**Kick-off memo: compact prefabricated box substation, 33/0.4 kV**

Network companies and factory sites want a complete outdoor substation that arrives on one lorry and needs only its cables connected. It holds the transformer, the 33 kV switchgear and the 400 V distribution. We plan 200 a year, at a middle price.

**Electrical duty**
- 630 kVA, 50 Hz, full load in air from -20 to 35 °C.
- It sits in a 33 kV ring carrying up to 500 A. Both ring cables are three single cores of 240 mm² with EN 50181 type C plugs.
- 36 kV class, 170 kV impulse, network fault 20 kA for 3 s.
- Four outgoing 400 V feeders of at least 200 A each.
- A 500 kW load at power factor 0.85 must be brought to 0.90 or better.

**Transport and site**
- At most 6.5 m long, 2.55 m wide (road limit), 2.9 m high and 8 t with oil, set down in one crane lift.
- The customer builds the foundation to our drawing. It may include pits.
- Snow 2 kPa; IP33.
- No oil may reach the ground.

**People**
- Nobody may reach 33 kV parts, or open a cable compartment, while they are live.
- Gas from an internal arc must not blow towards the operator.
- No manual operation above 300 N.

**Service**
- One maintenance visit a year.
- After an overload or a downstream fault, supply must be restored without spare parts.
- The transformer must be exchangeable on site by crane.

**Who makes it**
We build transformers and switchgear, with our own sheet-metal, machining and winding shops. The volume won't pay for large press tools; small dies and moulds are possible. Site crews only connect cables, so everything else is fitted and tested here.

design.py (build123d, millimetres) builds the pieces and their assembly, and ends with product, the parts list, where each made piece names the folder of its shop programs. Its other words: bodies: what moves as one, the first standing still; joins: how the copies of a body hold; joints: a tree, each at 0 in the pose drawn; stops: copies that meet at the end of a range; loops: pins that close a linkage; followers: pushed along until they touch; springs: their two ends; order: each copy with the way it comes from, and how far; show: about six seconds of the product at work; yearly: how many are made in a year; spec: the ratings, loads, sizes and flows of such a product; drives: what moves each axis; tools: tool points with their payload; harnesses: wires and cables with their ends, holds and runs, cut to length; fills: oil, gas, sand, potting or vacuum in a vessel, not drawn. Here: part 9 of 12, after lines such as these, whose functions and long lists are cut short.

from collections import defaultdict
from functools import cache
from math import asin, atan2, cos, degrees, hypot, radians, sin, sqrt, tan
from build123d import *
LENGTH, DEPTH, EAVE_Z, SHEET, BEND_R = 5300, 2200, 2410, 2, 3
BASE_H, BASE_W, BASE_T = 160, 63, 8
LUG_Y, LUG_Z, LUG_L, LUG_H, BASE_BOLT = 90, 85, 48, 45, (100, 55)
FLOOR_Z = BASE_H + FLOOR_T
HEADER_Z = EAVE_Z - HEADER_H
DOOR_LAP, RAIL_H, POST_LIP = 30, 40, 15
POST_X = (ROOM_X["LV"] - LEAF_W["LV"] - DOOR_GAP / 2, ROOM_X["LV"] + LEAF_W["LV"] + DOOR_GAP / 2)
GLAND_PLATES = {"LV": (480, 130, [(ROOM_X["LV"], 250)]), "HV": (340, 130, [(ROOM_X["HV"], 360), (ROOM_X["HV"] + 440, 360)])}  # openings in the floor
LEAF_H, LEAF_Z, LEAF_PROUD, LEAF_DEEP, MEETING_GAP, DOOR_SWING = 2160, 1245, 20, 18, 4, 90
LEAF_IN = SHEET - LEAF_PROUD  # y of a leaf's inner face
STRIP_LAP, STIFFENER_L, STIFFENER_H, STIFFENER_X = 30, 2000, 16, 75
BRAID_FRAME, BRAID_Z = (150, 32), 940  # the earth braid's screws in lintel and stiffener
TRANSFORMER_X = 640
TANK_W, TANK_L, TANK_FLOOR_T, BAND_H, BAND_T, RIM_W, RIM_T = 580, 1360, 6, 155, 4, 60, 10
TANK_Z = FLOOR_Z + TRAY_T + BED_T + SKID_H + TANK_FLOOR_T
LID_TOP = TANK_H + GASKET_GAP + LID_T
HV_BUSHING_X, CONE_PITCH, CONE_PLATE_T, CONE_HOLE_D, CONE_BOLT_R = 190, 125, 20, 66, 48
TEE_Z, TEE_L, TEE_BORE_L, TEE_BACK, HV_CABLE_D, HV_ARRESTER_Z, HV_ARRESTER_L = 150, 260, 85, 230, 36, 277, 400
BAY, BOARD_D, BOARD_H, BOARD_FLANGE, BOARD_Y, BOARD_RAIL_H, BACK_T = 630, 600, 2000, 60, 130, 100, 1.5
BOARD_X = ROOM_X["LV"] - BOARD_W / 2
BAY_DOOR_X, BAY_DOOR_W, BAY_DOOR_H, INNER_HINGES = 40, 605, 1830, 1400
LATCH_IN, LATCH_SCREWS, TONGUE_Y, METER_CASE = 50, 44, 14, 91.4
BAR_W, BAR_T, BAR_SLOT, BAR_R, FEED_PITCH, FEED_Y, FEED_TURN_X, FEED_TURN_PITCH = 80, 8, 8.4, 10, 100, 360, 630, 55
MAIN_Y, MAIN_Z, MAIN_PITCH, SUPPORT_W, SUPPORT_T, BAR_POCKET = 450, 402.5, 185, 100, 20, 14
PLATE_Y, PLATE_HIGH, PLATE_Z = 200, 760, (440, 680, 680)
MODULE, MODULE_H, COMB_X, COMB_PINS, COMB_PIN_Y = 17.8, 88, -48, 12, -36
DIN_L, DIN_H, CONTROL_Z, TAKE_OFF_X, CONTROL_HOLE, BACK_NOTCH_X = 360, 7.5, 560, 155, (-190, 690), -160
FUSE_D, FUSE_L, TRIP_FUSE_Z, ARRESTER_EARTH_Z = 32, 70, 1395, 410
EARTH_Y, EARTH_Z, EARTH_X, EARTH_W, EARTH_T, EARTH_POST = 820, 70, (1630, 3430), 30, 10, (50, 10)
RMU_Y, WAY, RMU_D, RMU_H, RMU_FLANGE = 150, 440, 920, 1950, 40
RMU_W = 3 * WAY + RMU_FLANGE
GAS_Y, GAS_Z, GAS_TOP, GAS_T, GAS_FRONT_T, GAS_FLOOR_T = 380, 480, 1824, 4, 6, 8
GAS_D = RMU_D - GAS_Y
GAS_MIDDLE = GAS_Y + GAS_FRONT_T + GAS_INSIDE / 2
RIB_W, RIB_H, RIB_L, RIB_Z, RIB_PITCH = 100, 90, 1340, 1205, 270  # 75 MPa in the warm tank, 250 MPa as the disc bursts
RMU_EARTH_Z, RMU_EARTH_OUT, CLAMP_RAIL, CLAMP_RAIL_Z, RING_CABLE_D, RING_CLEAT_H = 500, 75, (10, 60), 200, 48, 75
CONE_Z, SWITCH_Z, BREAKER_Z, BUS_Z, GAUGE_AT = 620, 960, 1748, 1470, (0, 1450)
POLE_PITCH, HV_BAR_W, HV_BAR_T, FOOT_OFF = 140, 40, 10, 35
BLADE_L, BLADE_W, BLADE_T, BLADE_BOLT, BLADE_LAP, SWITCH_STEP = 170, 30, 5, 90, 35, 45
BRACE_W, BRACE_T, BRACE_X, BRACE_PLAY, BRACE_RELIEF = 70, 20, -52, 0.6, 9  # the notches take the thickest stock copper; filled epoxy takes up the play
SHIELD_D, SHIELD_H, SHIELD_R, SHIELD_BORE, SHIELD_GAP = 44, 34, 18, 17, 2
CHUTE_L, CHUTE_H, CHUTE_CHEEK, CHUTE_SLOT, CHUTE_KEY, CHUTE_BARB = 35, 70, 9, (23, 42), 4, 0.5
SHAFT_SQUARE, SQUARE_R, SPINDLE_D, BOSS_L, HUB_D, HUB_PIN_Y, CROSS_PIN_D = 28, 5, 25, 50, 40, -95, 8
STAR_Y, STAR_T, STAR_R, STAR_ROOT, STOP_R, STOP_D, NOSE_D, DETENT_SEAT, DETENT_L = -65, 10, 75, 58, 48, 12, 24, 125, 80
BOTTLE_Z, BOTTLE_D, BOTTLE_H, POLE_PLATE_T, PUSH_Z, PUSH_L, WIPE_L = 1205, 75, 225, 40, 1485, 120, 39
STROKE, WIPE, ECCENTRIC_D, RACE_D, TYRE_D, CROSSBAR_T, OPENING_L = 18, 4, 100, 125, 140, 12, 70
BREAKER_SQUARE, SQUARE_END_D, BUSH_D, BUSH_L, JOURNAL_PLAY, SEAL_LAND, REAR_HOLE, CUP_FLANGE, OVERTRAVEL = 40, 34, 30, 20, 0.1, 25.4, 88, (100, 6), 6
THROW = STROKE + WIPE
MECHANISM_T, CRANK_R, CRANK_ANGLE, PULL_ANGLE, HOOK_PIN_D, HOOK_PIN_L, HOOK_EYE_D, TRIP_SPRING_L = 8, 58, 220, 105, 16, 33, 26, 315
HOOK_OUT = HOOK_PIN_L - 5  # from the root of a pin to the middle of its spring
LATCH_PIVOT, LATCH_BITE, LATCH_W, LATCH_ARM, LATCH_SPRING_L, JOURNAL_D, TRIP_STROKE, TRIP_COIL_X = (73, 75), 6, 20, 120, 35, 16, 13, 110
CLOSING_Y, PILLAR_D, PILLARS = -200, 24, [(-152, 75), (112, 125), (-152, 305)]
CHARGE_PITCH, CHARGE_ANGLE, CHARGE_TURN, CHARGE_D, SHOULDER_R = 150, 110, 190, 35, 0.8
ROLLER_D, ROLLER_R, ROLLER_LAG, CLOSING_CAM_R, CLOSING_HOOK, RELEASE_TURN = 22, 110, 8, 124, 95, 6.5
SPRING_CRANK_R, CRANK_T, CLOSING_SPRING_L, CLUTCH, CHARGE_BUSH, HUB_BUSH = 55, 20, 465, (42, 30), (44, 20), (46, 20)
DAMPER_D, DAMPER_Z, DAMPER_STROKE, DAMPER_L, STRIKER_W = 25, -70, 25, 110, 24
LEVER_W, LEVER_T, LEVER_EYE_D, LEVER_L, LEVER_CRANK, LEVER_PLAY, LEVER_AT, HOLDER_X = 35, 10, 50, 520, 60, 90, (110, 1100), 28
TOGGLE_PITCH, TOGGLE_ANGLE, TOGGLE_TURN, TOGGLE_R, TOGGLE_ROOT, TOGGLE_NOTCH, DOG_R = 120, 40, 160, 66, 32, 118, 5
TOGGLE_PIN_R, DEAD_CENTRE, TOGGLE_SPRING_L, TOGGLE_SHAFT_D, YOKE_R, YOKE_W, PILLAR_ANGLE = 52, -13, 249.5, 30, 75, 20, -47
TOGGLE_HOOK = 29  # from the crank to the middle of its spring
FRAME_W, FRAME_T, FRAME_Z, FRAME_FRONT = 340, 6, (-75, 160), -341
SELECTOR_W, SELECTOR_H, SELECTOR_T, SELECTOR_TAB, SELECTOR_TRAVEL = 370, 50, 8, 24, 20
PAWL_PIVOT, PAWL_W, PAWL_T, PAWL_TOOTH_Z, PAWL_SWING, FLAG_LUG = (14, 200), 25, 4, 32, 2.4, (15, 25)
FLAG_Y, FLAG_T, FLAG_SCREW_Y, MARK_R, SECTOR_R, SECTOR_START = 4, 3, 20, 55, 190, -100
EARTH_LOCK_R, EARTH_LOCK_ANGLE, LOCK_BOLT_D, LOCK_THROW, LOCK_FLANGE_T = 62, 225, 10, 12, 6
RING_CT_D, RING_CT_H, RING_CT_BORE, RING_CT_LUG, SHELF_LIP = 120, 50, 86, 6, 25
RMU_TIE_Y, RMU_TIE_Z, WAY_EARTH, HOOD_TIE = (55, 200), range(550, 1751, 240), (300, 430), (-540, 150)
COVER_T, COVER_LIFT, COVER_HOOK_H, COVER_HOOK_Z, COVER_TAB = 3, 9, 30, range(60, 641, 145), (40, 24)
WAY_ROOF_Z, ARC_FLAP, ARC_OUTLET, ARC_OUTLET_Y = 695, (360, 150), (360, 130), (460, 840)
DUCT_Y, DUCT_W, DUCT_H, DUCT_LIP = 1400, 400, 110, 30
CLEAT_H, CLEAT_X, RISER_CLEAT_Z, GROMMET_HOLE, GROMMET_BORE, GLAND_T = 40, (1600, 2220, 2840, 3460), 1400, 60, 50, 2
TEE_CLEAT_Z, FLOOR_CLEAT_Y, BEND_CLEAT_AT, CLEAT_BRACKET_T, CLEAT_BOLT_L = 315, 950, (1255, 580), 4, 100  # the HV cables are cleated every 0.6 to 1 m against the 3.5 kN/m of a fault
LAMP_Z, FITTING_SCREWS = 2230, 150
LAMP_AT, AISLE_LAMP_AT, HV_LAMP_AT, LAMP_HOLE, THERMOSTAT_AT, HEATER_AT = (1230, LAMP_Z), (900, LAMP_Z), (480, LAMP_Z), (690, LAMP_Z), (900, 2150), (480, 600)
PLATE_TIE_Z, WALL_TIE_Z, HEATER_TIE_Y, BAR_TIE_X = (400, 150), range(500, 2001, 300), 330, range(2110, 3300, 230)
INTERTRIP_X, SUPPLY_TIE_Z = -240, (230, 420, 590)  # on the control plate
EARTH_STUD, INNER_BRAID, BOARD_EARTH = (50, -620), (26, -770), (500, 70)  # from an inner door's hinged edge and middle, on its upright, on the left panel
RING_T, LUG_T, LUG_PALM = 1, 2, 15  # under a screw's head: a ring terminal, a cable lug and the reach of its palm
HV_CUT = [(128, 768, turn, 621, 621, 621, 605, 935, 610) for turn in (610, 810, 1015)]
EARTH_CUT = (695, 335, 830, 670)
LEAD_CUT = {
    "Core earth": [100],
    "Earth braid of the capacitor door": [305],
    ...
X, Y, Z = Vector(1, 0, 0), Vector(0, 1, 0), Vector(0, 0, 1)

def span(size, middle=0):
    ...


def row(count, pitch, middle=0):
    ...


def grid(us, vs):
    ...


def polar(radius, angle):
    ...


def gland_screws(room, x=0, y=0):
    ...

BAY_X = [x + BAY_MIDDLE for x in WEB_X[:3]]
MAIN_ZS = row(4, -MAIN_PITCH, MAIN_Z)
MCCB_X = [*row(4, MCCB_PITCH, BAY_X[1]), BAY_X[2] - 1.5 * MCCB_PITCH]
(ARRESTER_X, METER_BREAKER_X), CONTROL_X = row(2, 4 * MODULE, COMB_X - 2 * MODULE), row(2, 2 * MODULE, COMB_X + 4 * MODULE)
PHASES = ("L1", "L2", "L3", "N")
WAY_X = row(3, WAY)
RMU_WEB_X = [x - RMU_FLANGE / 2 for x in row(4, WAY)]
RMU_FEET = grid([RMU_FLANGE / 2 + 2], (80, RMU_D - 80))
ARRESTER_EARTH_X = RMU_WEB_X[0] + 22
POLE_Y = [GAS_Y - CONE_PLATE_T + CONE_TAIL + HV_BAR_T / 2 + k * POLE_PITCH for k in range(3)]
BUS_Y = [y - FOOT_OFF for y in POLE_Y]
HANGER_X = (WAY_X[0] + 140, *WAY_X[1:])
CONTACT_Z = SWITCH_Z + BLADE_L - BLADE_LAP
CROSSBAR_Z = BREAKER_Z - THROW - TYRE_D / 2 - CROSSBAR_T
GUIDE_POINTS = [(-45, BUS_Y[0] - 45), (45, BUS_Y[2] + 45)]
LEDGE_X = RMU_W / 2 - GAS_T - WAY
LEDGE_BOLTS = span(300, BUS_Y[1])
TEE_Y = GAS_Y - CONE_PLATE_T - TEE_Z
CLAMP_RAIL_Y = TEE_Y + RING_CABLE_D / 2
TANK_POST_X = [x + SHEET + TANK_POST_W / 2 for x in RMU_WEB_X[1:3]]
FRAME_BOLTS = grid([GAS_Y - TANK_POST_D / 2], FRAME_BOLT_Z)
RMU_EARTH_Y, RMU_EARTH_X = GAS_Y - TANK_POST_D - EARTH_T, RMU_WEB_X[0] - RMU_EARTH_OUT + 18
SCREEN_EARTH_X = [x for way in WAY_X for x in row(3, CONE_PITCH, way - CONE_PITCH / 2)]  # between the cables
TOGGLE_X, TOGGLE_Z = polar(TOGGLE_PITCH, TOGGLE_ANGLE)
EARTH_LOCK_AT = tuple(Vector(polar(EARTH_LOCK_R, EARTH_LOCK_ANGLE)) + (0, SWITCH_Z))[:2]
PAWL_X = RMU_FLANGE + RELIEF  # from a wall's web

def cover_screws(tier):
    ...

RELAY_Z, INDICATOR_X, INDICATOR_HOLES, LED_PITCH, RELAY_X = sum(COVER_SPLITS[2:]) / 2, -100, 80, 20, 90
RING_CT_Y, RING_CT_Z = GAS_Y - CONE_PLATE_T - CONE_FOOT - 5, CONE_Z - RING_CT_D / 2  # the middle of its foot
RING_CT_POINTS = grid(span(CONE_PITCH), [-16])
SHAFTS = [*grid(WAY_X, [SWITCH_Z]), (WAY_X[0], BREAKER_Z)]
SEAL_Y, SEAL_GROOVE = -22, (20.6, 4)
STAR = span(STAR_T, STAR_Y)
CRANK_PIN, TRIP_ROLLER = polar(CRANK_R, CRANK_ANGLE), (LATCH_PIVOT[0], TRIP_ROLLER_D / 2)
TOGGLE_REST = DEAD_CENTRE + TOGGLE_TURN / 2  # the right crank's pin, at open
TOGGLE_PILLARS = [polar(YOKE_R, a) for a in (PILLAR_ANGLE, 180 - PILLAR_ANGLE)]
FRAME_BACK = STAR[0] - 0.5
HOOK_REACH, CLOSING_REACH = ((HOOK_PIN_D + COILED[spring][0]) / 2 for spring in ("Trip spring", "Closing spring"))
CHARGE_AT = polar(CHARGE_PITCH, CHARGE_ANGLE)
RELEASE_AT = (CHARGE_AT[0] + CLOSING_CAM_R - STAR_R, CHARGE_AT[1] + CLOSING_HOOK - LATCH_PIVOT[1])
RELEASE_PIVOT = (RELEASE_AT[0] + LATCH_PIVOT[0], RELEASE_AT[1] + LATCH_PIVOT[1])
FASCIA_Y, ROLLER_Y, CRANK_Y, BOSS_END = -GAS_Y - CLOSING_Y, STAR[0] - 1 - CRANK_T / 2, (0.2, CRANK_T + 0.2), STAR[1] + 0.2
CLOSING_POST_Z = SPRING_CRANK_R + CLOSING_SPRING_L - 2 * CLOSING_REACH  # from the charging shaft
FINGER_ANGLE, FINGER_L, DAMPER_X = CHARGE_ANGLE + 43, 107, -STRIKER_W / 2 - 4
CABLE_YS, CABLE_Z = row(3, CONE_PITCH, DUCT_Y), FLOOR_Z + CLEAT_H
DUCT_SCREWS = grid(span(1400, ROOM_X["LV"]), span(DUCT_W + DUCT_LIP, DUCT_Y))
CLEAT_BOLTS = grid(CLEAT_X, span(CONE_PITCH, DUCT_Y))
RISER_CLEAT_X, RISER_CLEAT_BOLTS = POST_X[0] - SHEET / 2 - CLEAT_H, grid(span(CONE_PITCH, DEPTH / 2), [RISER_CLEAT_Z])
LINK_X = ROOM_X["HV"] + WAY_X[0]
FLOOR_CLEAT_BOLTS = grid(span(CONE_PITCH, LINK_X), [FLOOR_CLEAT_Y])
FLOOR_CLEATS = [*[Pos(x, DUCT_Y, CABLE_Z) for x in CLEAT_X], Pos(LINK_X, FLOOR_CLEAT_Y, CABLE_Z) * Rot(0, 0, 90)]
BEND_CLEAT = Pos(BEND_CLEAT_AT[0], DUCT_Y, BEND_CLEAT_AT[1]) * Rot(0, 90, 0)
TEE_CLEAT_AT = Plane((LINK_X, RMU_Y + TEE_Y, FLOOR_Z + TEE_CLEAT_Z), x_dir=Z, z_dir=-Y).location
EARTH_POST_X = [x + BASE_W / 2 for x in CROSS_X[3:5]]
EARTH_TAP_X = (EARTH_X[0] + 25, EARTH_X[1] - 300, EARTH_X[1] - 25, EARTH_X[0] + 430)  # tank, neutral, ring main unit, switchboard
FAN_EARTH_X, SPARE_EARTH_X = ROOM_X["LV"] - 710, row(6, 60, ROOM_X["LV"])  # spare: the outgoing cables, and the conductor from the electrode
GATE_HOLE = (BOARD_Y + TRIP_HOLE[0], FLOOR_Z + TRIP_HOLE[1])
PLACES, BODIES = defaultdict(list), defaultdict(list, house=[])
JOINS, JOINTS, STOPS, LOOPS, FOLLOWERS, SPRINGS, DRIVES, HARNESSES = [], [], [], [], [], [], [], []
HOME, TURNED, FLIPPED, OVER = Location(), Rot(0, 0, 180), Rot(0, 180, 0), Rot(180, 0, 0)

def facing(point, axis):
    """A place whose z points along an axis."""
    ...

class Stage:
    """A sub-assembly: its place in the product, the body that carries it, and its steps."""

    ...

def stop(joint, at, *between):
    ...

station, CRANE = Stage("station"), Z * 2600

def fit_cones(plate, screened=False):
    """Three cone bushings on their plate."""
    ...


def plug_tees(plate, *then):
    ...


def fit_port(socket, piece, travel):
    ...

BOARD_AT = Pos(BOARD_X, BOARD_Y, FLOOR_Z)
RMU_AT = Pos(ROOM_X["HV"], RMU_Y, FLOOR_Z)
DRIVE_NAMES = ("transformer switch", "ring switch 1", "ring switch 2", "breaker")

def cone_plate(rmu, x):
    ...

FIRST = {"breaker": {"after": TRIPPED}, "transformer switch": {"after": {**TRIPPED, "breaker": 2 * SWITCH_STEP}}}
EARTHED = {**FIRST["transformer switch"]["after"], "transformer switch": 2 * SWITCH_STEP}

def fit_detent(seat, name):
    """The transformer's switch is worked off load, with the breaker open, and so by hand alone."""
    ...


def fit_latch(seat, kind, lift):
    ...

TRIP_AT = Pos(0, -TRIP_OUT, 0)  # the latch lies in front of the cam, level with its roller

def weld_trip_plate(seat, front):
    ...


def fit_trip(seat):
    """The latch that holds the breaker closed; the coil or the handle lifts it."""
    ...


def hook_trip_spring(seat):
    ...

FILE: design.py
def fit_charging_shaft(seat, boss):
    name, behind = "charging shaft", Pos(0, CRANK_Y[1] + STAR[0], 0)
    seat.put("Backstop", HOME, -Y * 60, press=boss)
    seat.put("Charging bush", HOME, -Y * 30, press=boss)
    rotor, crank = Stage(name, seat.at, name), Stage("spring crank", seat.at, name)
    shaft, cam = rotor.put("Charging shaft"), rotor.within(Rot(0, -CHARGE_TURN, 0))
    cam.put("Closing cam", HOME, Y * 100, weld=shaft)
    x, z = polar(ROLLER_R, ROLLER_LAG)
    cam.fasten("Closing roller", [(x, STAR[0], z)], -Y, 15)
    arm = crank.put("Spring crank")
    crank.put("Crank pin", behind * Pos(0, 0, SPRING_CRANK_R) * OVER, Y * 30, weld=arm)
    seat.take(rotor, -Y * 120)
    seat.take(crank, Y * 80)
    seat.put("Lever pin", facing((0, sum(CRANK_Y) / 2, 0), X), X * 200, body=name, press=[arm, shaft])
    start = Vector(0, CRANK_Y[1] + HOOK_OUT, SPRING_CRANK_R - CLOSING_REACH)
    spring = seat.put("Closing spring", Pos(start), Y * 60)
    SPRINGS.append({"copy": spring, "from": [name, seat.point(*start)], "to": ["house", seat.point(*(start + Z * CLOSING_SPRING_L))]})
    seat.joint(name, "hinge", "house", (0, BOSS_END / 2, 0), Y, after={"closing latch": RELEASE_TURN, "breaker": 1 - OVERTRAVEL})


def fit_closing_gear(seat):
    """Built on its plate, which then slides over the breaker's hub onto the pillars."""
    front = seat.within(Pos(0, CLOSING_Y, 0))
    gear = Stage("closing gear", front.at)
    charge, release = (gear.within(Pos(x, 0, z)) for x, z in (CHARGE_AT, RELEASE_AT))
    plate = gear.put("Closing plate")
    boss = charge.put("Charging boss", HOME, -Y * 30, weld=plate)
    charge.put("Closing post", Pos(0, CRANK_Y[1] + STAR[0], CLOSING_POST_Z) * OVER, Y * 30, weld=plate)
    release.put("Latch boss", Pos(LATCH_PIVOT[0], 0, LATCH_PIVOT[1]), -Y * 30, weld=plate)
    prongs = release.put("Latch fork", HOME, -Y * 30, weld=plate)
    gear.put("Damper block", Pos(DAMPER_X, 0, DAMPER_Z), -Y * 30, weld=plate)
    gear.put("Hub bush", HOME, -Y * 120, glue=plate)
    fit_charging_shaft(charge, boss)
    latch = fit_latch(release, "Closing", RELEASE_TURN)
    for end in (0, RELEASE_TURN):
        stop("closing latch", end, latch, prongs)
    front.take(gear, -Y * 300)
    front.bolts(10, 25, [(x, -MECHANISM_T, z) for x, z in PILLARS], -Y)
    lever = front.put("Closing lever", HOME, -Y * 250, body="breaker")
    front.put("Lever pin", Pos(0, ROLLER_Y, 0), -Z * 150, body="breaker", press=[lever, "Breaker hub-1"])
    damper = front.within(facing((DAMPER_X, ROLLER_Y, DAMPER_Z), X))
    unit = [damper.copy("Damper rod", body="damper"), damper.copy("Damper body")]
    damper.step(unit, [-Z * 70])
    damper.joint("damper", "slide", "house", (0, 0, 0), -Z, (0, DAMPER_STROKE))
    FOLLOWERS.append({"joint": "damper", "between": [unit[0], lever], "toward": -1})
    stop("damper", 0, *unit)


def fit_spindle(seat, name, boss):
    """Gives the sealed spindle and the shaft that it carries into the tank."""
    seat.put("Shaft bush", Pos(0, -BOSS_L, 0), -Y * 40, press=boss)
    spindle = Stage(f"{name} shaft", seat.at, name)
    socket = spindle.put("Drive spindle")
    shaft = spindle.put("Breaker shaft" if name == "breaker" else "Insulating shaft", HOME, Y * 50, glue=socket)
    spindle.put("Spindle seal", facing((0, SEAL_Y, 0), Y), -Y * 120)
    seat.take(spindle, Y * 700)
    return socket, shaft


def pin_hub(seat, name, bar, socket, limits, **more):
    seat.put("Hub pin", facing((0, HUB_PIN_Y, 0), X), X * 45, body=name, press=[bar, socket])
    seat.joint(name, "hinge", "house", (0, -BOSS_L / 2, 0), Y, limits, **more)


def fit_cam(seat, name, socket, pin, holder):
    """The hub and cam of the breaker or of the transformer's switch."""
    hub, breaker = Stage(f"{name} hub", seat.at, name), name == "breaker"
    bar = hub.put("Breaker hub" if breaker else "Operating hub")
    held = cam = hub.put("Breaker cam" if breaker else "Switch cam", HOME, Y * 40, weld=bar)
    if breaker:
        hub.put("Crank pin", Pos(CRANK_PIN[0], 0, CRANK_PIN[1]), -Y * 30, weld=cam)
        held = hub.fasten("Trip roller", [(TRIP_ROLLER[0], STAR[0], TRIP_ROLLER[1])], -Y, 15)[0]
    seat.take(hub, -Y * 400)
    limits = (-OVERTRAVEL * breaker, 2 * SWITCH_STEP)
    pin_hub(seat, name, bar, socket, limits, holds_by=[holder, held], **FIRST[name])
    for end in limits:
        stop(name, end, cam, pin)


def ring_steps(name):
    """What the operator does, in this order, to take a ring switch from closed to earth."""
    return [{f"{name} crank": TOGGLE_TURN}, {f"{name} selector": SELECTOR_TRAVEL}, {f"{name} earth crank": TOGGLE_TURN}]


def fit_toggle(seat, name, socket, pillars):
    """Built in its frame, which then slides over the spindle onto the pillars."""
    gear, (opened, selected, _) = Stage(f"{name} drive", seat.at), ring_steps(name)
    frame, hub = gear.put("Toggle frame"), Stage(f"{name} hub", seat.at, name)
    bar = hub.put("Switch hub")
    yoke = hub.put("Switch yoke", HOME, Y * 40, weld=bar)
    gear.take(hub, Y * 350)
    cranks, hooks = [], []
    for body, hand, back, more in ((f"{name} crank", 1, TOGGLE_TURN, {}), (f"{name} earth crank", -1, 0, {"after": {**opened, **selected}})):
        axle, (x, z) = gear.within(Pos(hand * TOGGLE_X, 0, TOGGLE_Z) * Rot(0, back, 0), body), polar(TOGGLE_PIN_R, TOGGLE_REST)
        shaft = axle.put("Toggle shaft", HOME, -Y * 300)
        cranks.append(axle.put("Toggle crank", Pos(0, STAR_Y, 0) * (HOME if hand > 0 else TURNED), Y * 30, weld=shaft))
        pin = axle.put("Toggle pin", Pos(hand * x, 0, z), Y * 30, weld=cranks[-1])
        hooks.append((body, Vector(axle.point(hand * x, STAR[1] + TOGGLE_HOOK, z))))
        axle.joint(body, "hinge", "house", (0, FRAME_BACK - FRAME_T / 2, 0), -Y, (0, TOGGLE_TURN), **more)
        for end in (0, TOGGLE_TURN):
            stop(body, end, pin, frame)
    (right, a), (left, b) = hooks
    way = (b - a).normalized()
    start, end = ((a + b) / 2 + way * reach for reach in span(TOGGLE_SPRING_L))
    spring = gear.put("Toggle spring", seat.at.inverse() * Plane(start, x_dir=Y.cross(way), z_dir=way).location, Y * 60)
    SPRINGS.append({"copy": spring, "from": [right, station.point(*start)], "to": [left, station.point(*end)]})
    seat.take(gear, -Y * 400)
    seat.bolts(10, 25, [(x, FRAME_BACK - FRAME_T, z) for x, z in TOGGLE_PILLARS], -Y)
    pin_hub(seat, name, bar, socket, (0, 2 * SWITCH_STEP))
    FOLLOWERS.append({"joint": name, "between": [yoke, *cranks], "pushed": True})
    for end, pillar in zip((2 * SWITCH_STEP, 0), pillars):
        stop(name, end, yoke, pillar)


def fit_breaker(way, front, shaft):
    """Gives the two ledges that carry the poles."""
    poles, out = way.within(body="breaker poles"), Y * GAS_D
    for y in span(2 * POLE_PITCH - 70, BUS_Y[1]):
        eccentric = way.put("Eccentric", Pos(0, y, BREAKER_Z), out, body="breaker", glue=shaft)
        wheel = Stage(f"eccentric wheel {len(PLACES['Eccentric'])}", way.at * Pos(0, y, BREAKER_Z - THROW), "breaker")
        tyre = wheel.put("Eccentric tyre")
        wheel.put("Eccentric bearing", HOME, Y * 30, press=[tyre, eccentric])
        way.take(wheel, out)
    bar = way.put("Breaker crossbar", Pos(0, 0, CROSSBAR_Z), out, body="crossbar")
    springs = way.put_all("Opening spring", [Pos(x, y, CROSSBAR_Z - OPENING_L) for x, y in GUIDE_POINTS], out)
    way.put_all("Crossbar guide", [Pos(x, y, CROSSBAR_Z) for x, y in GUIDE_POINTS], -Z * 200, out)
    wipers = poles.put_all("Contact spring", [Pos(0, y, PUSH_Z + PUSH_L) for y in BUS_Y], -Z * 100, out)
    poles.put_all("Push rod", [Pos(0, y, PUSH_Z) for y in BUS_Y], -Z * 160, out)
    nuts = poles.lock_nuts(10, [(0, y, CROSSBAR_Z + CROSSBAR_T + WIPE) for y in BUS_Y], Z, X * 90, out, travel=16)  # the crossbar takes them along once the wipe is run
    way.joint("crossbar", "slide", "house", (0, BUS_Y[1], CROSSBAR_Z), Z, (0, THROW))
    way.joint(poles.body, "slide", "house", (0, BUS_Y[1], BOTTLE_Z + BOTTLE_H), Z, (0, STROKE))
    FOLLOWERS.append({"joint": "crossbar", "between": [bar, tyre], "toward": 1})
    FOLLOWERS.append({"joint": poles.body, "between": [nuts[1], bar], "toward": -1})
    stop(poles.body, 0, "Bottle stem-1", "Vacuum bottle-1")
    for spring, (x, y) in zip(springs, GUIDE_POINTS):
        SPRINGS.append({"copy": spring, "from": ["house", way.point(x, y, CROSSBAR_Z - OPENING_L)], "to": ["crossbar", way.point(x, y, CROSSBAR_Z)]})
    for spring, y in zip(wipers, BUS_Y):
        SPRINGS.append({"copy": spring, "from": [poles.body, way.point(0, y, CROSSBAR_Z - WIPE_L)], "to": ["crossbar", way.point(0, y, CROSSBAR_Z)]})
    rmu = way.within(Pos(-WAY_X[0], 0, 0))
    rmu.put_all("Post insulator", [Pos(x, y, BUS_Z + HV_BAR_T) for x, y in grid(HANGER_X, BUS_Y)], -Z * 30, out)
    for k, y in enumerate(BUS_Y, 1):
        bus = Stage(f"HV busbar {k}", rmu.at * Pos(0, y, BUS_Z))
        strip = bus.put("HV busbar")
        bus.put("Sliding contact", Pos(WAY_X[0], 0, 0), -Z * 20, solder=strip)
        rmu.take(bus, -Z * 30, out)
    rmu.bolts(12, 30, [(HANGER_X[0], y, BUS_Z) for y in BUS_Y], -Z, out)
    for y in BUS_Y:
        way.step([way.copy("Vacuum bottle", Pos(0, y, BOTTLE_Z)), poles.copy("Bottle stem", Pos(0, y, BOTTLE_Z))], [-Z * 60, out])
    way.put("Pole plate", Pos(0, 0, BOTTLE_Z), -Z * (POLE_PLATE_T + 10), out)
    under = way.within(Pos(0, GAS_MIDDLE, BOTTLE_Z - POLE_PLATE_T))
    ledges = under.put_all("Pole ledge", [turn * Pos(-LEDGE_X, 0, 0) for turn in (HOME, TURNED)], out, weld=front)
    way.bolts(10, 50, [(x, y, BOTTLE_Z) for x, y in grid(span(2 * LEDGE_X - 48), LEDGE_BOLTS)], Z, out)
    return ledges

def fit_blades(rmu, x, name):
    rotor, out, ring = rmu.within(Pos(x, 0, SWITCH_Z), name), Y * GAS_D, x != WAY_X[0]
    piece, under, length = ("Busbar contact", BUS_Z, 40) if ring else ("Bottle contact", BOTTLE_Z - POLE_PLATE_T, 30)
    pack, conductors, contacts = HV_BAR_T / 2 + BLADE_T, [], []
    for phase, y, side in zip(PHASES, POLE_Y, row(3, CONE_PITCH)):
        studded = Stage(f"{name} blade {phase}", rotor.at, name)
        blade = studded.put("Switch blade", Pos(0, y - pack + BLADE_T / 2, 0))
        stud = studded.put("Blade stud", facing((0, y - HV_BAR_T / 2, BLADE_BOLT), Y), Y * 20, stake=blade)
        rotor.take(studded, out)
        conductors.append(rmu.put(f"{phase} conductor", Pos(x, 0, 0), out))
        rmu.bolts(12, 30, [(x + side, POLE_Y[0] + HV_BAR_T / 2, CONE_Z)], Y, out)
        contacts.append(rmu.put(piece, Pos(x, y, 0), out))
        rmu.bolts(12, length, [(x, y - FOOT_OFF, under - HV_BAR_T)], -Z, X * 50, out)
        rotor.put("Switch blade", Pos(0, y + pack - BLADE_T / 2, 0), out)
        rotor.put("Blade spring", facing((0, y + pack, BLADE_BOLT), Y), out)
        rotor.put("Field shield", facing((0, y + pack + SHIELD_GAP, BLADE_BOLT), Y), out, glue=stud)
    rmu.put("Contact brace", Pos(x + BRACE_X - BRACE_T, POLE_Y[1], SWITCH_Z) * Rot(0, 90, 0), Z * 45, out, glue=conductors)
    if ring:
        rmu.put("Arc chute", Pos(x, POLE_Y[1], CONTACT_Z), X * 60, out, snap=contacts)
        rmu.put("Contact brace", Pos(x, POLE_Y[1], CONTACT_Z + CHUTE_H), -X * 50, out, glue=contacts)


FASCIAS = ("Breaker fascia", "Gauge fascia", "Switch fascia")


def fit_pawl(frame, k, wall):
    name = f"cover pawl {k + 1}"
    seat = frame.within(Pos(RMU_WEB_X[k] + PAWL_X, PAWL_PIVOT[0], SWITCH_Z + PAWL_PIVOT[1]))
    pawl = seat.put("Cover pawl", HOME, -Y * 100, body=name)
    seat.put("Pawl rivet", facing((0, 0, 0), X), X * 15, -Y * 100, stake=wall)
    seat.joint(name, "hinge", "house", (PAWL_T / 2, 0, 0), -X, (0, PAWL_SWING))
    FOLLOWERS.append({"joint": name, "between": [pawl, f"Cable cover-{k + 1}"], "toward": 1})
    stop(name, PAWL_SWING, pawl, f"{FASCIAS[k]}-1")


def weld_rmu_frame():
    """Galvanised, welded and coated on its own. It is only bolted to the stainless tank."""
    frame = Stage("RMU frame", RMU_AT)
    walls = [frame.put("RMU wall", Pos(RMU_WEB_X[0], 0, 0))]
    for k, x in enumerate(RMU_WEB_X[1:]):
        member = frame.put(*(("Arc shield", Pos(x - WAY, GAS_Y, 0)) if k else ("Sensor shelf", Pos(WAY_X[0], RING_CT_Y, RING_CT_Z))), X * 50, weld=walls[-1])
        walls.append(frame.put("RMU wall", Pos(x, 0, 0), X * 50, weld=member))
    frame.put("Clamp rail", Pos(0, CLAMP_RAIL_Y, CLAMP_RAIL_Z), X * 1000, weld=walls[1:])
    frame.put("Link rail", Pos(WAY_X[0], TEE_Y + CLEAT_H, TEE_CLEAT_Z), Y * 800, weld=walls[:2])
    for k, x in enumerate(RMU_WEB_X[:3]):
        frame.put("Way roof", Pos(x, 0, WAY_ROOF_Z), Y * 400, weld=walls[k:k + 2])
    frame.put("Plinth back", HOME, Y * 50, weld=walls[1:])
    frame.put("RMU hood", HOME, Z * 50, weld=walls)
    for k, wall in enumerate(walls[:3]):
        fit_pawl(frame, k, wall)
    return frame


def fit_rmu():
    rmu, out = Stage("ring main unit", RMU_AT), Y * GAS_D
    front = rmu.put("Gas tank front", Pos(0, GAS_Y, 0))
    rmu.put_all("Gas tank post", [Pos(x, 0, 0) for x in TANK_POST_X], -Y * 30, weld=front)
    seats = [rmu.within(Pos(x, GAS_Y, z) * (HOME if z == SWITCH_Z else FLIPPED)) for x, z in SHAFTS]
    bosses = [seat.put("Shaft boss", HOME, -Y * 30, weld=front) for seat in seats]
    pins = [seat.put("Stop pin", Rot(0, SWITCH_STEP, 0) * Pos(STOP_R, 0, 0), -Y * 30, weld=front) for seat in seats[::3]]
    pillars = [seat.put_all("Toggle pillar", [Pos(x, 0, z) for x, z in TOGGLE_PILLARS], -Y * 30, weld=front) for seat in seats[1:3]]
    seats[0].put("Detent bracket", HOME, -Y * 30, weld=front)
    for x in WAY_X:
        cone_plate(rmu, x).put("Bushing plate", HOME, Z * 30, weld=front)
    gauge = rmu.within(facing((GAUGE_AT[0], GAS_Y, GAUGE_AT[1]), -Y))
    gauge.put("Tank socket", HOME, Z * 30, weld=front)
    beams = rmu.put_all("Earthing beam", [Pos(x, 0, SWITCH_Z) for x in WAY_X], Y * 30, weld=front)
    for x, beam in zip(WAY_X, beams):
        rmu.put_all("Earthing contact", [Pos(x, y, SWITCH_Z) for y in POLE_Y], -X * 30, solder=beam)  # brazed by torch
    top = rmu.put("Gas tank top", Pos(0, GAS_MIDDLE, GAS_TOP - GAS_T), Y * 30, weld=front)
    rmu.put_all("Insulator rail", [Pos(x, BUS_Y[1], GAS_TOP - GAS_T) for x in HANGER_X], -Z * 30, weld=top)
    rmu.put_all("Tank stud", [Pos(WAY_X[0] + x, y, GAS_TOP - GAS_T) * OVER for x, y in GUIDE_POINTS], -Z * 30, weld=top)
    floor = rmu.put("Gas tank floor", Pos(0, GAS_MIDDLE, GAS_Z), Y * 30, weld=front)
    rmu.put("Bursting disc", Pos(0, GAS_MIDDLE, GAS_Z), -Z * 30, weld=floor)
    ends = rmu.put_all("Gas tank end", [Pos(x, GAS_MIDDLE, 0) for x in span(RMU_W - GAS_T)], out, weld=[front, top, floor])
    rmu.put_all("Lifting eye", [Pos(x, GAS_Y + 140, GAS_TOP) for x in span(RMU_W - 30)], Z * 30, weld=top)
    level = (GAS_Z + GAS_TOP) / 2
    for plate, place in zip((*ends, top), (Pos(-RMU_W / 2, GAS_MIDDLE, level) * TURNED, Pos(RMU_W / 2, GAS_MIDDLE, level), Pos(0, GAS_MIDDLE, GAS_TOP) * Rot(0, -90, 0))):
        rmu.put("Gas tank rib", place, out, weld=plate)
    for x in WAY_X:
        fit_cones(cone_plate(rmu, x), screened=True)
    weld_trip_plate(seats[3], front)
    plunger = fit_detent(seats[0], DRIVE_NAMES[0])
    sockets, shafts = zip(*map(fit_spindle, seats, DRIVE_NAMES, bosses))
    fit_cam(seats[0], DRIVE_NAMES[0], sockets[0], pins[0], plunger)
    for parts in zip(seats[1:], DRIVE_NAMES[1:], sockets[1:], pillars):
        fit_toggle(*parts)
    fit_cam(seats[3], DRIVE_NAMES[3], sockets[3], pins[1], "Trip latch-1")
    fit_trip(seats[3].within(TRIP_AT))
    hook_trip_spring(seats[3])
    fit_closing_gear(seats[3])
    way = rmu.within(Pos(WAY_X[0], 0, 0))
    ledges = fit_breaker(way, front, shafts[-1])
    for x, name in zip(WAY_X, DRIVE_NAMES):
        fit_blades(rmu, x, name)
    lid = Stage("gas tank back", RMU_AT)
    back = lid.put("Gas tank back", Pos(0, RMU_D - GAS_T, 0), weld=[top, floor, *ends, *ledges, *beams])  # laser welded, which keeps the inside cool
    lid.put_all("Gas tank rib", [Plane((0, RMU_D, z), x_dir=Y, z_dir=X).location for z in row(4, RIB_PITCH, RIB_Z)], Y * 30, weld=back)
    rmu.take(lid, Y * 60)
    rmu.put_all("Rear boss", [Pos(x, GAS_Y, z) for x, z in SHAFTS[:3]], Y * 120, weld=back)
    cup = Stage("breaker's rear bearing", seats[3].at)
    cup.put("Shaft bush", Pos(0, GAS_D, 0), -Y * 40, press=cup.put("Bushed boss", weld=back))
    rmu.take(cup, Y * 120)
    fit_port(gauge, "Gas gauge", 40)
    rmu.take(weld_rmu_frame(), -Y * 100, -Z * 14, -Y * 900)
    rmu.bolts(10, 20, [(x, *at) for x in RMU_WEB_X[1:3] for at in FRAME_BOLTS], -X, -Y * 400)
    rmu.put("RMU earth bar", Pos(0, RMU_EARTH_Y, RMU_EARTH_Z), -X * 1400)
    rmu.bolts(10, 25, [(x, RMU_EARTH_Y, RMU_EARTH_Z) for x in TANK_POST_X], -Y, X * 60, -Y * 400)
    rmu.bolts(10, 16, [(RMU_EARTH_X, RMU_EARTH_Y - LUG_T, RMU_EARTH_Z)], -Y)
    rmu.bolts(10, 16, [(x, RMU_EARTH_Y - LUG_T, RMU_EARTH_Z) for x in (ARRESTER_EARTH_X, SCREEN_EARTH_X[0])], -Y, X * 60, -Y * 400)
    rmu.screws(5, 10, [(x + SHEET + RING_T, *WAY_EARTH) for x in RMU_WEB_X[:3]], X, X * 60, -Y * 400)
    rmu.put_all("Ring cleat", [Pos(x, CLAMP_RAIL_Y, CLAMP_RAIL_Z) for x in WAY_X[1:]], -Y * 300)
    rmu.fasten("Cleat bolt", [(u, CLAMP_RAIL_Y - RING_CLEAT_H, CLAMP_RAIL_Z) for x in WAY_X[1:] for u in span(CONE_PITCH, x)], -Y, CLEAT_BOLT_L + 2)
    sensor = way.within(Pos(0, RING_CT_Y, RING_CT_Z))
    sensor.put("Current sensor", HOME, -Y * 400)
    sensor.tapping_screws(16, [(x, -RING_CT_H / 2 - RING_CT_LUG, z) for x, z in RING_CT_POINTS], -Y)
    room = station.within(RMU_AT)
    room.put("Vent pipe", Pos(0, GAS_MIDDLE, 0), CRANE, weld="HV floor-1")
    station.take(rmu, CRANE)
    for (x, y), clear in zip(RMU_FEET, (-150, 220)):
        room.bolts(8, 12, [(web + x, y, SHEET) for web in RMU_WEB_X[::3]], Z, X * 35, Y * clear, CRANE)


def plug_link():
    """The tees go on their cones with the cables in them; nothing lies in the cables' way until the cleat is shut."""
    plate, cleat = cone_plate(station.within(RMU_AT), WAY_X[0]), station.within(TEE_CLEAT_AT)
    cleat.put("Cable cleat", OVER, Z * 600)
    tees = plug_tees(plate, Z * 500)
    cleat.put("Cable cleat", HOME, Z * 600)
    cleat.fasten("Cleat bolt", [(0, y, CLEAT_H) for y in span(CONE_PITCH)], Z, CLEAT_BOLT_L + 2)
    for tee, y in zip(tees, row(3, CONE_PITCH)):
        plate.put("HV arrester", Pos(0, y, CONE_PLATE_T), Z * 400, press=tee)


def screw_flag(hub):
    hub.screws(5, 10, [(0, FLAG_SCREW_Y, HUB_D / 2 + FLAG_T)], Z, Z * STAR_R, -Y * 80)


def fit_selector(rmu, k):
    name, seat = f"{DRIVE_NAMES[k]} selector", rmu.within(Pos(WAY_X[k], GAS_Y, SWITCH_Z + TOGGLE_Z))
    slide = seat.put("Selector slide", HOME, -Y * 100, body=name)
    seat.joint(name, "slide", "house", (0, FRAME_FRONT, 0), X, (0, SELECTOR_TRAVEL), after=ring_steps(DRIVE_NAMES[k])[0])
    stop(name, 0, slide, f"Toggle shaft-{2 * k}")
    stop(name, SELECTOR_TRAVEL, slide, f"Toggle shaft-{2 * k - 1}")


def fit_earth_lock(rmu):
    """It locks the transformer's switch at earth before it gives up the key to the transformer's gate."""
    seat = rmu.within(Pos(WAY_X[0] + EARTH_LOCK_AT[0], -SHEET, EARTH_LOCK_AT[1]))
    unit = [seat.copy("Earth lock bolt", body="earth lock"), seat.copy("Earth lock")]
    seat.step(unit, [-Y * 100])
    seat.screws(5, 10, [(0, -LOCK_FLANGE_T, z) for z in span(LATCH_SCREWS)], -Y)
    seat.joint("earth lock", "slide", "house", (0, -20, 0), Y, (0, LOCK_THROW), after=EARTHED)
    for end in (0, LOCK_THROW):
        stop("earth lock", end, *unit)


def close_rmu():
    rmu = station.within(RMU_AT)
    for k, (x, piece) in enumerate(zip(WAY_X, FASCIAS)):
        if k:
            fit_selector(rmu, k)
        rmu.put("Cable cover", Pos(x, 0, 0), Z * COVER_LIFT, -Y * 50, Z * 60, -Y * 300)
        hub = rmu.within(Pos(x, 0, SWITCH_Z), DRIVE_NAMES[k])
        hub.put("Ring flag" if k else "Interlock flag", HOME, -Y * 80)
        screw_flag(hub)
        if not k:
            hub = rmu.within(Pos(x, 0, BREAKER_Z) * FLIPPED, "breaker")
            hub.put("Position flag", HOME, -Y * 80)
            screw_flag(hub)
        rmu.put(piece, Pos(x, 0, 0), -Y * 300)
        panel = Stage(f"indicator panel {k + 1}", RMU_AT * Pos(x, 0, 0))
        skin, posts = panel.put("Indicator cover" if k else "Relay cover"), span(INDICATOR_HOLES, INDICATOR_X)
        panel.put_all("Board standoff", [facing((u, -SHEET, RELAY_Z), Y) for u in posts], -Y * 30, press=skin)
        panel.put("Indicator board", facing((INDICATOR_X, 17.6 - SHEET, RELAY_Z), -Y), Y * 30)
        panel.screws(4, 8, [(u, 17.6 - SHEET, RELAY_Z) for u in posts], Y)
        if not k:
            relay = panel.put("Protection relay", Pos(RELAY_X, -SHEET, RELAY_Z), -Y * 100)
            panel.put("Meter frame", Pos(RELAY_X, 0, RELAY_Z), Y * 100, snap=relay)
        rmu.take(panel, -Y * 300)
    rmu.tapping_screws(9.5, [(u, -SHEET if tier else -COVER_T, z) for x in WAY_X for u in span(WAY - 18, x) for tier in range(3) for z in cover_screws(tier)], -Y)
    fit_earth_lock(rmu)
    for kind, (x, z) in (("Trip", LATCH_PIVOT), ("Closing", RELEASE_PIVOT)):
        rmu.put(f"{kind} knob", Pos(WAY_X[0] - x, -2 * SHEET, BREAKER_Z - z), -Y * 40, body=f"{kind.lower()} latch", press=f"{kind} shaft-1")


ROOM_FITTINGS = [("Room lamp", 0, -1, LAMP_AT), ("Thermostat", 0, -1, THERMOSTAT_AT), ("Room lamp", 1, -1, AISLE_LAMP_AT), ("Room lamp", 1, 1, HV_LAMP_AT), ("Room heater", 1, 1, HEATER_AT)]


def fit_services():
    station.put("Earth bar", Pos(0, EARTH_Y, FLOOR_Z + EARTH_Z), CRANE)
    station.bolts(12, 25, [(x, EARTH_Y - EARTH_T, FLOOR_Z + EARTH_Z) for x in EARTH_POST_X], -Y)
    for room, (_, _, places) in GLAND_PLATES.items():
        for x, y in places:
            plate = station.put(f"{room} gland plate", Pos(x, y, FLOOR_Z), CRANE)
            station.screws(6, 10, [(*p, FLOOR_Z + GLAND_T) for p in gland_screws(room, x, y)], Z)
            station.put(f"{room} entry grommet", Pos(x, y, FLOOR_Z), CRANE, snap=plate)
    for x, wall, small in zip(POST_X, ("Transformer partition-1", "HV partition-1"), (GATE_HOLE, LAMP_HOLE)):
        station.put("Partition grommet", facing((x - SHEET / 2, DUCT_Y, CABLE_Z), X), X * 40, CRANE, snap=wall)
        station.put_all("Cable grommet", [facing((x - SHEET / 2, y, z), X) for y, z in ((EARTH_Y, FLOOR_Z + EARTH_Z), small)], X * 40, CRANE, snap=wall)
    station.put_all("Cable cleat", [place * OVER for place in FLOOR_CLEATS], CRANE)
    station.put("Cable cleat", Pos(RISER_CLEAT_X, DEPTH / 2, RISER_CLEAT_Z) * Rot(0, 90, 0), -X * 60, CRANE)
    station.put("Cable cleat", BEND_CLEAT, CRANE)
    for piece, wall, side, (y, z) in ROOM_FITTINGS:
        seat = station.within(Pos(POST_X[wall] + side * SHEET / 2, y, z) * (HOME if side > 0 else TURNED))
        seat.put(piece, HOME, X * 100, CRANE)
        seat.tapping_screws(9.5, [(3, u, 0) for u in span(FITTING_SCREWS)], X, X * 80, CRANE)


def hang_lever():
    wall = station.within(Pos(POST_X[1] + SHEET / 2, *LEVER_AT))
    holder = wall.put("Lever holder", HOME, X * 100, CRANE, weld="HV partition-1")
    wall.put("Operating lever", Pos(HOLDER_X, LEVER_CRANK, LEVER_L), CRANE, rests=holder)


def close_duct():
    station.put_all("Cable cleat", FLOOR_CLEATS[:-1], CRANE)
    station.put("Cable cleat", FLOOR_CLEATS[-1], Z * 30, Y * 400, CRANE)
    station.fasten("Cleat bolt", [(x, y, CABLE_Z + CLEAT_H) for x, y in FLOOR_CLEAT_BOLTS], Z, CLEAT_BOLT_L + 2, Y * 400, CRANE)
    station.fasten("Cleat bolt", [(x, y, CABLE_Z + CLEAT_H) for x, y in CLEAT_BOLTS], Z, CLEAT_BOLT_L + 2)
    station.put("Cable duct", Pos(0, DUCT_Y, FLOOR_Z), CRANE)
    station.screws(6, 10, [(x, y, FLOOR_Z + SHEET) for x, y in DUCT_SCREWS], Z)


def close_riser_cleat():
    """It takes the weight of the HV cables from the bushings and keeps them off the fins."""
    station.put("Cable cleat", Pos(RISER_CLEAT_X, DEPTH / 2, RISER_CLEAT_Z) * Rot(0, -90, 0), -X * 60, Y * 500, CRANE)
    station.fasten("Cleat bolt", [(RISER_CLEAT_X - CLEAT_H, *at) for at in RISER_CLEAT_BOLTS], -X, CLEAT_BOLT_L + 2, Y * 500, CRANE)
    station.fasten("Flange nut", [(POST_X[0] + SHEET / 2, *at) for at in RISER_CLEAT_BOLTS], X, 20, X * 40, CRANE)
    bend = station.within(BEND_CLEAT)
    bend.put("Cable cleat", OVER, -Z * 22, Y * 450, -X * 2600)
    bend.fasten("Cleat bolt", [(0, y, CLEAT_H + CLEAT_BRACKET_T) for y in span(CONE_PITCH)], Z, CLEAT_BOLT_L + 2, -X * 100, Y * 450, -X * 2600)
    bend.fasten("Flange nut", [(0, y, -CLEAT_H) for y in span(CONE_PITCH)], -Z, 20, Y * 450, -X * 2600)


# ======== Wiring
def wire_end(stage, copy, by, at, out, along=None, **more):
    return {"on": copy, "by": by, "at": stage.point(*at), "out": stage.way(out), **({"row": stage.way(along)} if along is not None else {}), **more}


def earth_braid(frame, door, lintel, stiffener, edge, hand, after):
    ends = {"frame": wire_end(frame, lintel, "ring M5", (edge - hand * BRAID_FRAME[0], BRAID_FRAME[1], HEADER_Z - RAIL_H), X * -hand, -Z),
            "door": wire_end(frame, stiffener, "ring M5", (edge - hand * STIFFENER_X, LEAF_IN + STIFFENER_H, LEAF_Z + BRAID_Z), X * -hand, Y)}
    HARNESSES.append({"name": f"Earth braid of the {door}", "after": after, "ends": ends, "runs": [["frame", 330, frame.point(edge - hand * 260, 25, LEAF_Z + BRAID_Z + 45), "door"]],
                      "wires": [["PE", "frame.1", "door.1", "4 mm2 green-yellow flex"]]})


def inner_braid(frame, door, skin, upright, face):
    (x, z), (y, level) = (BAY_DOOR_X + EARTH_STUD[0], EARTH_STUD[1]), INNER_BRAID
    door.put("Earth stud", facing((x, -LEAF_PROUD, z), Y), -Y * 20, press=skin)
    door.nuts(5, [(x, LEAF_IN + RING_T, z)], Y)
    frame.screws(5, 10, [(face + RING_T, y, level)], X, X * 60, -Y * 100)
    ends = {"frame": wire_end(frame, upright, "ring M5", (face, y, level), Z, X), "door": wire_end(frame, skin, "ring M5", (x, LEAF_IN, z), X, Y)}
    harness(f"Earth braid of the {door.body}", ends, ["frame", frame.point(x + 20, y, (z + level) / 2), "door"], wires=[["PE", "frame.1", "door.1", "4 mm2 green-yellow flex"]], after="@" + door.name)


def lay_hv_cables():
    """Fine-stranded rubber cable, as made for transformer links: laid fixed, it may bend to 6 diameters."""
    tee_x, tee_z, tee_y = TRANSFORMER_X + HV_BUSHING_X + TEE_L, TANK_Z + LID_TOP + CONE_PLATE_T + TEE_Z, RMU_Y + TEE_Y
    drop_z, (bend_x, bend_z), cut = FLOOR_Z + CONE_Z - TEE_L, BEND_CLEAT_AT, 1 - sqrt(0.5)
    tee = lambda n, at, out: wire_end(station, f"Tee connector-{n}", "screw", Vector(at) - out * TEE_BORE_L, out)
    for k, (phase, x, y, top_y) in enumerate(zip(PHASES, row(3, CONE_PITCH, LINK_X), CABLE_YS, row(3, CONE_PITCH, DEPTH / 2))):
        bend, turn = FLOOR_Z + TEE_CLEAT_Z - 25 - CABLE_Z, y - FLOOR_CLEAT_Y - 25
        # Each cleat in turn: its copy, the points that lead to it, its place and the cable's way through it
        cleats = [(8, [], [x, tee_y, FLOOR_Z + TEE_CLEAT_Z], -Z),
                  (5, [[x, tee_y + bend * cut, CABLE_Z + bend * cut], [x, tee_y + bend, CABLE_Z]], [x, FLOOR_CLEAT_Y, CABLE_Z], Y),
                  *[(n, [[x - turn * cut, y - turn * cut, CABLE_Z]] * (n == 4), [CLEAT_X[n - 1], y, CABLE_Z], -X) for n in (4, 3, 2, 1)],
                  (7, [[POST_X[0], y, CABLE_Z], [bend_x + bend * cut, y, CABLE_Z + bend * cut]], [bend_x, y, bend_z], Z),
                  (6, [], [RISER_CLEAT_X, top_y, RISER_CLEAT_Z], Z)]
        way = [item for (n, points, *_), length in zip(cleats, HV_CUT[k]) for item in (length, *points, f"cleat {n}")]
        HARNESSES.append({"name": f"HV cable {phase}", "after": "Tee connector-6",
                          "ends": {"rmu": tee(k + 4, (x, tee_y, drop_z), -Z), "transformer": tee(k + 1, (tee_x, top_y, tee_z), X)},
                          "holds": {f"cleat {n}": {"by": f"Cable cleat-{n}", "at": at, "along": list(along)} for n, _, at, along in cleats},
                          "runs": [["rmu", *way, HV_CUT[k][-1], "transformer"]],
                          "cables": [{"kind": "1x50/16 flexible screened EPR cable 20/35 kV", "d": HV_CABLE_D, "from": "rmu", "to": "transformer", "cores": [[f"HV {phase}", "1", "1", "black", 11]]}]})


def lay_earths():
    z, face = FLOOR_Z + EARTH_Z, EARTH_Y - EARTH_T
    lug_x, lug_y, lug_z = TRANSFORMER_X + TANK_W / 2 + BAND_T + LUG_L - 20, EARTH_Y - BASE_T / 2, TANK_Z + BAND_H / 2
    station.bolts(10, 16, [(x, face - LUG_T, z) for x in (*EARTH_TAP_X, FAN_EARTH_X)], -Y)
    station.bolts(12, 25, [(lug_x, lug_y - LUG_T, lug_z)], -Y, X * 300, CRANE)
    after = station.nuts(12, [(lug_x, lug_y + BASE_T, lug_z)], Y, X * 300, CRANE)[0]
    board, rmu, (y, level) = station.within(BOARD_AT), station.within(RMU_AT), BOARD_EARTH
    neutral = (BOARD_X + MCCB_X[-1], BOARD_Y + MAIN_Y + BAR_T / 2, FLOOR_Z + MAIN_ZS[3] - LUG_PALM)
    leads = (("Tank earth", wire_end(station, "Earth lug-3", "ring M12", (lug_x + LUG_PALM, lug_y, lug_z), X, -Y), -X, [[POST_X[0], EARTH_Y - 8, z - 8], [POST_X[0] - 250, face, lug_z - 30]]),
             ("Neutral earth", wire_end(station, "N main bar-1", "ring M12", neutral, -Z, Y), -X, [[neutral[0] + 50, BOARD_Y + BOARD_D, FLOOR_Z + 25]]),
             ("Switchgear earth", wire_end(rmu, "RMU earth bar-1", "ring M10", (RMU_EARTH_X, RMU_EARTH_Y, RMU_EARTH_Z - LUG_PALM), -Z, -Y), X,
              [[POST_X[1], EARTH_Y - 8, z + 6], rmu.point(RMU_EARTH_X - 10, RMU_EARTH_Y + 200, 100)]),
             ("Switchboard earth", wire_end(board, "Board left panel-1", "ring M10", (0, y + LUG_PALM, level), Y, -X), -X, [board.point(330, BOARD_D + 50, level + 70), board.point(70, BOARD_D + 70, level + 70)]))
    for (name, end, out, way), x, cut in zip(leads, EARTH_TAP_X, EARTH_CUT):
        ends = {"bar": wire_end(station, "Earth bar-1", "ring M10", (x + out.X * LUG_PALM, face, z), out, -Y), "unit": end}
        HARNESSES.append({"name": name, "after": after, "ends": {key: {**lug, "mm2": 150} for key, lug in ends.items()},  # compression lugs DIN 46235
                          "runs": [["bar", cut, *way, "unit"]], "wires": [["PE>N" if "Neutral" in name else "PE", "bar.1", "unit.1", "150 mm2 green-yellow flex"]]})


SMALL_CABLE_R = 3.6
L_N = [("L", "brown"), ("N", "blue")]
PHASE_COLOURS = ("brown", "black", "grey", "blue")


def tie(stage, copy, at, along):
    return {"tie": copy, "at": stage.point(*at), "along": stage.way(along)}


def wall_ties(wall, side, y, heights, along):
    return [tie(station, ("Transformer partition-1", "HV partition-1")[wall], (POST_X[wall] + side * (SHEET / 2 + SMALL_CABLE_R), y, z), along) for z in heights]


def fork(stage, at, along):
    return {"at": stage.point(*at), "along": stage.way(along)}


def stripped(stage, at, along, **more):
    """Where a cable's jacket ends, and its cores go on alone."""
    return {"by": "strip", **fork(stage, at, along), **more}


def multicore(kind, d, start, end, nets, colours, amps, first=1):
    """Its cores come from the pins of start in their order, and go to those of end from the first on."""
    return {"kind": kind, "d": d, "from": start, "to": end, "cores": [[net, str(n + 1), str(n + first), colour, amps] for n, (net, colour) in enumerate(zip(nets, colours))]}


def harness(name, ends, *ways, run=(), **more):
    """Each way goes by ends, holds and the points at which the fitter leads it. Between holds in one line it has 1% of slack."""
    cuts, holds, runs = iter(LEAD_CUT.get(name, ())), [], []

    def label(item):
        if isinstance(item, dict) and item not in holds:
            holds.append(item)
        return f"hold {holds.index(item) + 1}" if item in holds else item

    for last, *way in ways:
        via, points = [label(last)], []
        for item in way:
            if isinstance(item, list):
                points.append(item)
                continue
            gap = Vector(item["at"]) - Vector(last["at"]) if isinstance(item, dict) and isinstance(last, dict) and not points else None
            straight = gap is not None and all(gap.normalized() == Vector(hold["along"]) for hold in (last, item))
            via += [round(gap.length * 1.01) if straight else next(cuts, 0), *points, label(item)]
            points, last = [], item
        runs.append(dict(run, via=via))
    HARNESSES.append({"name": name, "ends": ends, "holds": {label(hold): hold for hold in holds}, "runs": runs, **more})


def small_cable(amps, cores=L_N):
    return {"kind": f"{len(cores)}x1.5 cable", "d": 7, "from": "start", "to": "end", "cores": [[net, str(n), str(n), colour, amps * (net != "PE")] for n, (net, colour) in enumerate(cores, 1)]}


def lay_small_cable(name, amps, start, way, end, cores=L_N, **more):
    harness(name, {"start": start, "end": end}, ["start", *way, "end"], cables=[small_cable(amps, cores)], **more)


def rail_terminal(copy, x, out):
    return wire_end(station.within(BOARD_AT), copy, "ferrule", (BAY_X[0] + x, PLATE_Y - DIN_H - 20, CONTROL_Z + out.Z * MODULE_H / 2), out, X, pitch=MODULE)


def control_terminal(k):
    return rail_terminal(f"Control breaker-{k + 1}", CONTROL_X[k], -Z)


def small_earth(out):
    return wire_end(station, "Earth bar-1", "ring M10", (FAN_EARTH_X + out.X * LUG_PALM, EARTH_Y - EARTH_T, FLOOR_Z + EARTH_Z), out, -Y)


def out_of_board(x, aside):
    """From under the control rail, down its plate and along the floor to the notch in the back."""
    bay = station.within(BOARD_AT * Pos(BAY_X[0], 0, 0))
    ties = [tie(bay, "Control plate-1", (x, PLATE_Y - SMALL_CABLE_R, z), -Z) for z in PLATE_TIE_Z]
    return [*ties, bay.point(x, PLATE_Y - 15, 50), bay.point(x, PLATE_Y + 60, 10), bay.point(BACK_NOTCH_X + aside, BOARD_D, 10)]

def wire_control_supply():
    """From fuses on the main bars, up behind the control plate, to the arrester's poles in the comb's order."""
    board, bar, level = station.within(BOARD_AT), MAIN_Y - BAR_T / 2, CONTROL_HOLE[1]
    ends = {phase: wire_end(board, f"Control fuse-{n}", "ferrule", (TAKE_OFF_X, bar - FUSE_L, z), -Y) for n, (phase, z) in enumerate(zip(PHASES[:3], MAIN_ZS), 1)}
    ends["N"] = wire_end(board, "N main bar-1", "ring M8", (TAKE_OFF_X, bar, MAIN_ZS[3]), Z, -Y)
    ties = [tie(board, "Control plate-1", (TAKE_OFF_X, PLATE_Y + SHEET + off, z), Z) for z, off in zip(SUPPLY_TIE_Z, (3, 5, 6))]
    joined = fork(board, (TAKE_OFF_X, PLATE_Y + 10, level), -Y)
    trunk = ["N", board.point(TAKE_OFF_X, bar - 40, MAIN_ZS[3] + 50), *ties, board.point(TAKE_OFF_X, PLATE_Y + 45, level - 35), joined, board.point(TAKE_OFF_X + 20, PLATE_Y - 35, level + 10), "rail"]
    harness("Control supply", {**ends, "rail": rail_terminal("Surge arrester-1", ARRESTER_X, Z)}, trunk, ["L3", ties[1]], ["L2", ties[2]], ["L1", joined], run={"cover": "ties"}, after="Breaker comb-1",
            wires=[[phase, f"{phase}.1", f"rail.{n}", f"6 mm2 {colour} flex", 3] for n, (phase, colour) in enumerate(zip(PHASES, PHASE_COLOURS), 1)])
    plate = wire_end(board, "Control plate-1", "ring M10", (BAY_X[0] + ARRESTER_X, PLATE_Y, ARRESTER_EARTH_Z + LUG_PALM), Z, -Y)
    harness("Arrester earth", {"rail": rail_terminal("Surge arrester-1", ARRESTER_X, -Z), "plate": plate}, ["rail", "plate"],
            wires=[["PE", "rail.1", "plate.1", "16 mm2 green-yellow flex"]], after="Breaker comb-1")
